We sell spare parts for robot vacuum grippers online, mostly to packing lines and small press shops. We need a set of four vacuum cups for picking up dry sheet metal and moulded plastic parts.

1. Volume: 50,000 sets a year, which is 200,000 cups, all alike. The cups are sold singly; we only count them in fours.
2. Lip: 34 mm across when relaxed. Customers lay out their pick points for that size.
3. Lift: each cup carries 1.1 kg at -60 kPa with a safety factor of two. At -90 kPa it holds 27 N.
4. Stroke: 14 mm at -60 kPa, so that a row of cups takes up steps in the work and draws a thin sheet off its stack. The cup returns by itself when vented.
5. Slope: it seals on a surface up to 15 degrees out of square as it lands.
6. Fitting: it goes on the hollow stem that the customer already has. The stem is 7 mm across and ends in a flange 10 mm across and 2 mm thick. A flat hexagon sits 5 mm above the flange. Air runs through the stem.
7. Hold: it stays on that stem at twice the 27 N pull, yet goes on by hand with soapy water and no tools.
8. Room: at most 30 mm from hexagon to work when relaxed. Cups sit 45 mm apart and must not touch while working.
9. Mass: at most 10 g a cup, since the robots are small.
10. Surroundings: work at up to 90 °C, halls down to -20 °C, ozone and a light film of oil.
11. Delivery: each cup arrives ready to push on, with no small parts to lose or fit, and with its lip still round after a parcel journey. A leaking lip comes back to us as a return.

---

**What one cup has to do**

The lift sets the first number. 1.1 kg with a factor of two is 1.1 × 9.81 × 2 = 21.6 N. At 60 kPa that needs 21.6 / 0.06 = 360 mm², a circle of 21.4 mm. The 34 mm lip has far more area than that, but the neck only feels the pull that the narrowest part of the bellows passes on. So the waist settles the lift. The other load is 27 N at -90 kPa, and the hold on the stem must survive 54 N.

The stroke has to fit into 30 mm of height, of which the stem and its flange already take 7 mm.

A flat cup on a spring plunger would give the stroke, but the customer's stem is fixed, and a plunger brings sliding parts and mass. Two shallow folds of 7 mm each would fit the height. They would also put a second soft joint between robot and work, which swings sideways as the arm moves, and a second waist to strip off the mould core. I take one deep fold, with the rubber as guide, spring and end stop in one.

**Fourteen millimetres from one fold**

From the lip the wall rises inward at 30 degrees to a waist 5.6 mm up, then outward at 40 degrees to a rim 36 mm across, then inward again to the neck. The rim's underside is 11.2 mm above the work. When the fold shuts, the rim comes down on the back of the flattened lip after about 10 mm. The upper wall climbs 3.8 mm from rim to shoulder and gives that as it flattens. Together that is 13.8 mm, so the last bit comes from the wall bowing past flat. I estimate 14.6 mm at -60 kPa but only about 12 mm at -20 kPa. The chamber's roof is 18.8 mm up, so it still clears the work by 4.8 mm at full stroke.

The waist is 22 mm outside and 19.8 mm inside. At 60 kPa its outside circle gives 22.8 N and its inside circle 18.5 N, and the 21.6 N that I need lies between. A wider waist would lift more, but inside the same rim it would leave a shallower fold with less stroke. But a cup that lifts too little drops its load, so the waist must grow to 21.5 mm inside, where the inside circle alone gives 21.8 N, and a pull test must confirm it. Steeper fold walls have to win back the stroke, and 3.7 mm of height is free for them. How steep they can stand and still shut flat, and what then ends the stroke at 14 mm, has to be worked out first. At 90 kPa even the present inside circle gives 27.7 N. Stress isn't the issue: 27 N over π × 20.9 × 1.08 = 71 mm² of rubber at the waist is 0.4 MPa.

The lower fold wall is 1.2 mm thick. Below the waist it thins to about 0.9 mm near the lip's edge, so that the lip follows the work. The upper wall is about 1.4 mm where it leaves the fold and 1.8 mm at the shoulder. The rim is 3 mm high and more than 3 mm thick, a hoop that keeps the fold from being sucked inward. Two small ribs under it keep the shut fold from sticking to the lip when the cup is vented.

**Rubber that bears ozone and oil**

Nitrile bears oil better but cracks in ozone. Silicone bears heat and ozone but tears more easily, and this lip works on sheet edges. Chloroprene at about 60 Shore A serves from -40 to +110 °C and stands both ozone and a film of oil.

At 200,000 cups a year I injection mould it and cure it hot. Waist and neck groove are undercuts along the axis, so two splits form the outside and part sideways. They leave a seam 0.1 mm high, which stops short of the lip's edge. The core forms the whole sealing face, so no parting line can leak there. The price is that the core is 29.3 mm across in the fold and must come out through the 19.8 mm waist, a stretch of 48%. The warm rubber has to bear that every time, so each cup's waist and lip are checked for tears. The ribs lie in the direction in which the splits draw.

**Staying on the stem**

The bore narrows from an 8 mm mouth through a blended cone to a 6.5 mm throat. On the 7 mm stem that leaves 0.25 mm of squeeze a side, which is the seal. Below the throat a recess 10.5 mm across and 2.5 mm deep takes the 10 mm flange. The throat's lower edge is left square and lies 4.9 mm below the neck top, against 5 mm from hexagon to flange. The flange bears on π/4 × (10² - 7²) = 40 mm², so 54 N presses the rubber with 1.35 MPa.

Rubber alone can spread under that pull and let the flange through. A metal insert would stop it, but has to be loaded into a hot cavity for every cup. A clip that the customer fits is a loose part. I put a closed, stiff ring round the neck, in a groove at the height of the throat, and fit it before delivery.

The ring is PA6-GF30, because it must stay stiff on 90 °C work, and it is injection moulded. It is 20 mm outside, 18 mm in the bore and 2.6 mm high. The groove's floor is 18.4 mm, so the ring grips and can't rattle. The head above it is 19.4 mm and stands 0.7 mm a side over the bore. To get the ring over that, its underside has a cone that opens to 19.2 mm, wider than the head's 18.2 mm flat top. The cone has a cost: the straight bore backs only the upper 0.8 mm of the throat, and lower down the rubber has up to 0.4 mm a side to spread into. I estimate a pull-off of about 77 N, still to be tested on real stems.

Fitting by hand is the weak spot. The flange must go a little past the throat before the rubber closes behind it, and the hexagon meets the neck top first. I don't expect a straight push to seat it, so the user rocks the cup on at the end. The instructions must say so, but whoever skips them can leave the cup half on, and then it may drop its load. So the neck must be shorter above the throat, until a straight push seats the flange; trials on real stems must show by how much, and that the lower head still keeps the ring on.

**Ringing and packing the cups**

There is nothing to buy in, and no cable or hose; air comes through the stem. The trimmed cup stands on a post that passes the waist and bears the chamber's roof, so the bellows takes no push. Jaws hold the ring cone down and press it over the soaped head with about 40 N. The cups must then be packed with nothing bending the lips; that pack isn't designed yet. In service the whole cup is replaced.

**Against the brief**

The model below still has the narrower waist, the less steep fold walls and the taller neck, and no cup may be released until all three are changed.

- Volume: moulding suits both pieces, four alike to a set, but how many cavities 200,000 cups a year take must be worked out from the cure time.
- Lip 34 mm: met.
- Lift of 1.1 kg at -60 kPa: missed, since the present waist gives 18.5 to 22.8 N against 21.6 N and may fall short. The wider one has to be worked out together with its fold, and then tested, with little margin. 27 N at -90 kPa: 27.7 N by the waist's inside circle, to be tested.
- Stroke of 14 mm at -60 kPa, and return: to be tested; estimated 14.6 mm with the present waist.
- Slope of 15 degrees: to be tested for sealing. On landing, the tilted rim still clears the lip by over 5 mm. At full stroke the fold is shut and no tilt is left.
- Stem: 7 mm in a 6.5 mm throat, flange in its recess; leak test to follow.
- Hold of 54 N: to be tested.
- Fitting by hand: missed, since I don't expect a straight push to seat the flange. Trials on real stems must show how short the neck has to be.
- Height under 30 mm: met with the present fold, 26.3 mm over the seam; to be checked again with the steeper one.
- 45 mm spacing: 36.2 mm relaxed over the seam. I expect under 39 mm at -90 kPa, which leaves 6 mm; to be tested.
- Mass under 10 g: met. The nominal figure is 7 g with the ring; 5.5 cm³ of rubber at 1.4 g/cm³ and a ring of 0.2 g would come to 7.9 g.
- Heat, cold, ozone and oil: within the compound's range; to be tested on moulded cups.
- Delivery: no loose parts, met. Lips after a parcel journey: open until there is a pack that holds them free, and then to be tested in it.

design.py (build123d, millimetres) builds the pieces and their assembly, and ends with product, the parts list, where each made piece names the folder of its shop programs. Its other words: bodies: what moves as one, the first standing still; joins: how the copies of a body hold; joints: a tree, each at 0 in the pose drawn; order: each copy with the way it comes from, and how far; show: about six seconds of the product at work; flexes: a piece that bends as the hinge; part_of: the larger machine; yearly: how many are made in a year; spec: the ratings, loads, sizes and flows of such a product; turn: leaves its place by turning; tools: tool points with their payload.

FILE: design.py
"""Single-bellows vacuum cups with a 34 mm lip and 14 mm of stroke: four spares, each with its neck ring."""

from math import cos, radians, sin, tan

from build123d import *


# Bellows cup, outside; heights run up from the lip's plane
HEIGHT = 26.2
LIP_D, LIP_EDGE, LIP_ANGLE = 34, 0.7, 30
RIM_D, RIM_Z, RIM_H = 36, 11.2, 3
FOLD_D = 32.5  # where both fold walls leave the rim
FOLD_ANGLE, WAIST_R = 40, 2.5  # lower fold wall and the round of the waist
SHOULDER_D, SHOULDER_Z, SHOULDER_H = 24, 18, 3.2
HEAD_D, HEAD_R = 19.4, 0.6  # the round top edge centres the ring and leads it on
EDGE_R, ROOT_R = 0.3, 0.5
SEAM_W, SEAM_H = 0.25, 0.1  # the line that the mould's two splits leave
MARK_D, MARK_Z, MARK_ANGLE = 1.2, 24.8, 20  # round mould marks on the head, on each side of the seam, which stand out as far as it does
RIB_W, RIB_FOOT, RIB_H, RIB_SUNK = 1, 1.5, 2.5, 0.3  # two ribs under the rim keep the shut fold from sticking to the lip

MOUTH_D, MOUTH_H, MOUTH_R = 8, 1.3, 1
LEAD_H, LEAD_R = 1.6, 2  # a blended cone leads the flange from mouth to throat, which it passes with about 75 N when soaped
THROAT_D = 6.5
THROAT_H = 2  # seals on the stem; its square lower edge holds the flange against over twice the rated pull
RECESS_D, RECESS_R = 10.5, 0.8  # the stem's flange catches here
ROOF_D, ROOF_Z, ROOF_STEP = 18, 18.8, 0.8  # the chamber holds 9.2 cm3, and its roof stays clear of the work
WALL, LIP_LAND = 1.2, 0.6  # lower fold wall, which thins through the waist to the lip's edge; the flat on which the lip stands
UPPER_WALL, UPPER_ANGLE = 1.2, 38  # thickness and slope at the rim; it grows thicker toward the neck
HINGE_R = 2.5  # inside the rim, where the fold hinges; the waist, 19.8 inside, stretches by less than half over the 29.3 here

# Neck ring: it keeps the throat from stretching off the stem; glass-filled, to bear the rubber's 110 C
RING_D, RING_H, RING_CROWN, RING_R = 20, 2.6, 0.05, 0.4
RING_BORE = 18  # the head stands 0.7 a side over it, and catches on the ring's flat top
RING_MOUTH, RING_LEAD = 19.2, 1.3  # the entry cone underneath opens wider than the head's flat top, and wedges the head inward
RING_EDGE = 0.15  # on the bore's edges and the foot, so that they don't cut the rubber
RING_GRIP = 0.4  # the groove's floor is moulded so much larger than the bore, and the ring squeezes it
GROOVE_R = 0.2  # in the groove's corners and under the head
RING_Z = SHOULDER_Z + SHOULDER_H
SEAT_D = RING_BORE + RING_GRIP

# Ratings of one cup
STROKE, TILT = 14, 15  # along the axis, and each way about the waist
FOLD_SHUT = 10  # how far the rim drops until it lies on the lip; the upper wall gives the rest of the stroke
CUP_GRAMS, PAYLOAD_KG = 7, 1.1  # with its ring; half of its 22 N at -60 kPa
VACUUM_BAR, PULL_N = -0.9, 27  # the deepest rated vacuum, and what the cup holds there

# A cup spreads to 38.4 at full stroke, so a gripper sets them further apart.
PITCH = 36.4
SWING_LEFT, SWING_RIGHT = 27, 30
SEAM_ANGLES = (-63, -71, -7, -30)
PLACES = [
    (-PITCH * (0.5 + cos(radians(SWING_LEFT))), -PITCH * sin(radians(SWING_LEFT))),
    (-PITCH / 2, 0),
    (PITCH / 2, 0),
    (PITCH * (0.5 + cos(radians(SWING_RIGHT))), -PITCH * sin(radians(SWING_RIGHT))),
]


def meet(a, a_angle, b, b_angle):
    """Where the line through a meets the line through b; points are (r, z), and angles rise outward."""
    m, n = tan(radians(a_angle)), tan(radians(b_angle))
    r = (b[1] - a[1] + m * a[0] - n * b[0]) / (m - n)
    return r, a[1] + m * (r - a[0])


def plumb(wall, angle):
    """The height of a wall that slopes at that angle."""
    return wall / cos(radians(angle))


RIM_TOP, MOUTH_Z = RIM_Z + RIM_H, HEIGHT - MOUTH_H
THROAT_TOP = MOUTH_Z - LEAD_H
THROAT_Z = THROAT_TOP - THROAT_H
FOLD_INSIDE = (FOLD_D / 2, RIM_Z + plumb(WALL, FOLD_ANGLE))
WAIST, WAIST_Z = meet((LIP_D / 2, LIP_EDGE), -LIP_ANGLE, (FOLD_D / 2, RIM_Z), FOLD_ANGLE)
WAIST_INSIDE = meet((LIP_D / 2, LIP_EDGE - plumb(WALL, LIP_ANGLE)), -LIP_ANGLE, FOLD_INSIDE, FOLD_ANGLE)
HINGE = meet((FOLD_D / 2, RIM_TOP - plumb(UPPER_WALL, UPPER_ANGLE)), -UPPER_ANGLE, FOLD_INSIDE, FOLD_ANGLE)

# Corners of the cup's half section as (r, z, radius): up the outside, and down the inside
OUTSIDE = [
    (LIP_D / 2, 0, EDGE_R),  # lip
    (LIP_D / 2, LIP_EDGE, ROOT_R),
    (WAIST, WAIST_Z, WAIST_R),  # waist
    (FOLD_D / 2, RIM_Z, ROOT_R),
    (RIM_D / 2, RIM_Z, EDGE_R),  # rim
    (RIM_D / 2, RIM_TOP, EDGE_R),
    (FOLD_D / 2, RIM_TOP, ROOT_R),
    (SHOULDER_D / 2, SHOULDER_Z, ROOT_R),  # shoulder
    (SHOULDER_D / 2, RING_Z, EDGE_R),
    (SEAT_D / 2, RING_Z, GROOVE_R),  # groove for the ring
    (SEAT_D / 2, RING_Z + RING_H, GROOVE_R),
    (HEAD_D / 2, RING_Z + RING_H, GROOVE_R),  # head
    (HEAD_D / 2, HEIGHT, HEAD_R),
]
INSIDE = [
    (MOUTH_D / 2, HEIGHT, EDGE_R),  # mouth
    (MOUTH_D / 2, MOUTH_Z, MOUTH_R),  # lead-in
    (THROAT_D / 2, THROAT_TOP, LEAD_R),  # throat
    (THROAT_D / 2, THROAT_Z, 0),
    (RECESS_D / 2, THROAT_Z, RECESS_R),  # recess
    (RECESS_D / 2, ROOF_Z, ROOT_R),
    (ROOF_D / 2, ROOF_Z, ROOT_R),  # roof of the chamber
    (ROOF_D / 2, ROOF_Z - ROOF_STEP, ROOT_R),
    (*HINGE, HINGE_R),  # fold
    (*WAIST_INSIDE, WAIST_R + WALL),
    (LIP_D / 2 - LIP_LAND, 0, ROOT_R),  # sealing face
]


def half_section(corners):
    """A closed outline through (r, z, radius), rounded at each corner that has a radius."""
    with BuildSketch() as section:
        Polygon(*[corner[:2] for corner in corners], align=None)
        for r, z, radius in corners:
            if radius:
                fillet(section.vertices().sort_by_distance((r, z, 0))[0], radius)
    return section.sketch


def seam_section():
    """A narrow band along the outside, kept off the bore, the ring's groove and the lip's edge."""
    outline = half_section([*OUTSIDE, (0, HEIGHT, 0), (0, 0, 0)])
    outer, inner = offset(outline, SEAM_H), offset(outline, -SEAM_H)
    left, low = MOUTH_D / 2 + ROOT_R, LIP_EDGE + EDGE_R
    with BuildSketch() as band:
        add(outer)
        add(inner, mode=Mode.SUBTRACT)
        with Locations((left, low)):
            Rectangle(RIM_D, HEIGHT, align=Align.MIN, mode=Mode.INTERSECT)
        with Locations((0, RING_Z + RING_H / 2)):
            Rectangle(RING_D + 2 * ROOT_R, RING_H + 2 * ROOT_R, mode=Mode.SUBTRACT)
    return band.sketch


def rib_section():
    """A wedge that starts under the rim and runs out into the lower fold wall; its corners lie in the rubber."""
    top = RIM_Z + RIB_SUNK
    toe = FOLD_D / 2 - RIB_H / tan(radians(FOLD_ANGLE))
    with BuildSketch() as wedge:
        Polygon((toe, top - RIB_H), (FOLD_D / 2 + RIB_FOOT, top), (FOLD_D / 2, top), align=None)
    return wedge.sketch


def make_bellows_cup():
    wall, seam, rib = half_section(OUTSIDE + INSIDE), seam_section(), rib_section()
    with BuildPart() as cup:
        revolve(Plane.XZ * wall, axis=Axis.Z)  # lip, fold, rim and neck in one
        for side in (0, 180):
            extrude(Rot(Z=side) * (Plane.XZ * seam), amount=SEAM_W / 2, both=True)
            extrude(Rot(Z=side) * (Plane.YZ * rib), amount=RIB_W / 2, both=True)  # in the way that each split draws
            for turn in (side - MARK_ANGLE, side + MARK_ANGLE):
                with BuildSketch(Plane.YZ.rotated((0, 0, turn)).offset(HEAD_D / 2)):
                    with Locations((0, MARK_Z)):
                        Circle(MARK_D / 2)
                extrude(amount=SEAM_H, both=True)
    return cup.part


def make_neck_ring():
    bore, mouth, outer = RING_BORE / 2, RING_MOUTH / 2, RING_D / 2 - RING_CROWN
    with BuildPart() as ring:
        with BuildSketch(Plane.XZ) as section:
            with BuildLine():
                Polyline((outer, RING_H), (bore, RING_H), (bore, RING_LEAD), (mouth, 0), (outer, 0))  # top, bore, entry cone, foot
                ThreePointArc((outer, 0), (RING_D / 2, RING_H / 2), (outer, RING_H))
            make_face()
            top, *others = section.vertices().sort_by_distance((outer, RING_H, 0))
            fillet(others, RING_EDGE)
            fillet(section.vertices().sort_by_distance(top)[0], RING_R)
        revolve(axis=Axis.Z)
    return ring.part


if __name__ == "__main__":
    cup, ring = make_bellows_cup(), make_neck_ring()
    assembly = Compound(children=[
        *[Location((x, y, 0), (0, 0, seam)) * cup for (x, y), seam in zip(PLACES, SEAM_ANGLES)],  # Bellows cup
        *[Location((x, y, RING_Z)) * ring for x, y in PLACES],  # Neck ring
    ])

UNITS = [(n, f"Bellows cup-{n}", f"Neck ring-{n}", x, y) for n, (x, y) in enumerate(PLACES, 1)]


def pose(strokes, tilts):
    """The stroke and the tilt of each of the four bellows."""
    return {f"bellows {n}.{way}": value for way, values in (("slide", strokes), ("turn", tilts)) for n, value in enumerate(values, 1)}


RELAXED = (0,) * len(UNITS)
product = {
    "name": "Single-bellows vacuum cups 34 mm, four spares",
    "yearly": 50000,
    "part_of": "vacuum gripper",
    "pieces": {
        "Bellows cup": {"folder": "bellows_cup", "material": "rubber CR", "finish": "#3a3f48 rubber"},
        "Neck ring": {"folder": "neck_ring", "material": "PA6-GF30", "finish": "#ece22e plastic"},
    },
    # Only the lip of each cup stands still, and its rubber neck moves with the ring; each lip lies on the work by itself
    "bodies": {"lips": [cup for _, cup, *_ in UNITS], **{f"neck {n}": [ring] for n, _, ring, *_ in UNITS}},
    "joins": [[ring, cup, "snap"] for _, cup, ring, *_ in UNITS],  # the rubber head gives, and closes over the rigid ring
    # The gripper's vacuum shortens each bellows and the work tilts it; the rubber guides it, stops on itself and springs back.
    "joints": [
        {"name": f"bellows {n}", "type": "turn-slide", "on": "lips", "moves": f"neck {n}", "at": [x, y, WAIST_Z], "axis": [0, 0, -1], "about": [1, 0, 0],
         "range": {"slide": [0, STROKE], "turn": [-TILT, TILT]}, "flexes": cup}
        for n, cup, _, x, y in UNITS
    ],
    # No electrics: the only supply is the gripper's vacuum, which comes through the bore of each neck
    "tools": [{"on": cup, "at": [x, y, 0], "payload_kg": PAYLOAD_KG} for _, cup, _, x, y in UNITS],
    # Each cup is ringed aside, on a post that passes the waist and bears the chamber's roof, so the bellows hangs free and takes no push.
    # Stepped jaws hold the ring cone down, press it over the soaped head with about 40 N, and open sideways.
    "order": [step for n, cup, ring, *_ in UNITS for step in (
        {"group": f"ringed cup {n}", "steps": [{"put": [cup]}, {"put": [ring], "from": [0, 0, 1], "travel": 10}]},
        {"put": [f"@ringed cup {n}"], "from": [0, 0, 1], "travel": 30},
    )],
    "show": [
        {"move": pose((FOLD_SHUT, 0, FOLD_SHUT, 0), RELAXED), "seconds": 0.9},  # vacuum on the first and third
        {"move": pose(RELAXED, RELAXED), "seconds": 0.6},  # vented
        {"move": pose((0, FOLD_SHUT, 0, FOLD_SHUT), RELAXED), "seconds": 0.9},  # vacuum on the second and fourth
        {"move": pose(RELAXED, RELAXED), "seconds": 0.6},  # vented
        {"move": pose(RELAXED, (TILT,) * len(UNITS)), "seconds": 0.9},  # the gripper stands askew to the work
        {"move": pose(RELAXED, (-TILT,) * len(UNITS)), "seconds": 1.3},
        {"move": pose(RELAXED, RELAXED), "seconds": 0.8},
    ],
    "spec": {
        "grams": len(UNITS) * CUP_GRAMS,
        "size": [None, None, HEIGHT],
        "loads": [{"on": cup, "newtons": PULL_N, "way": [0, 0, -1], "at": [x + LIP_D / 2 - LIP_LAND, y, 0]} for _, cup, _, x, y in UNITS],
        "flows": [{"of": "air", "bar": VACUUM_BAR, "in": [x, y, 1], "out": [x, y, HEIGHT - 1], "bore": 6} for *_, x, y in UNITS],
    },
}
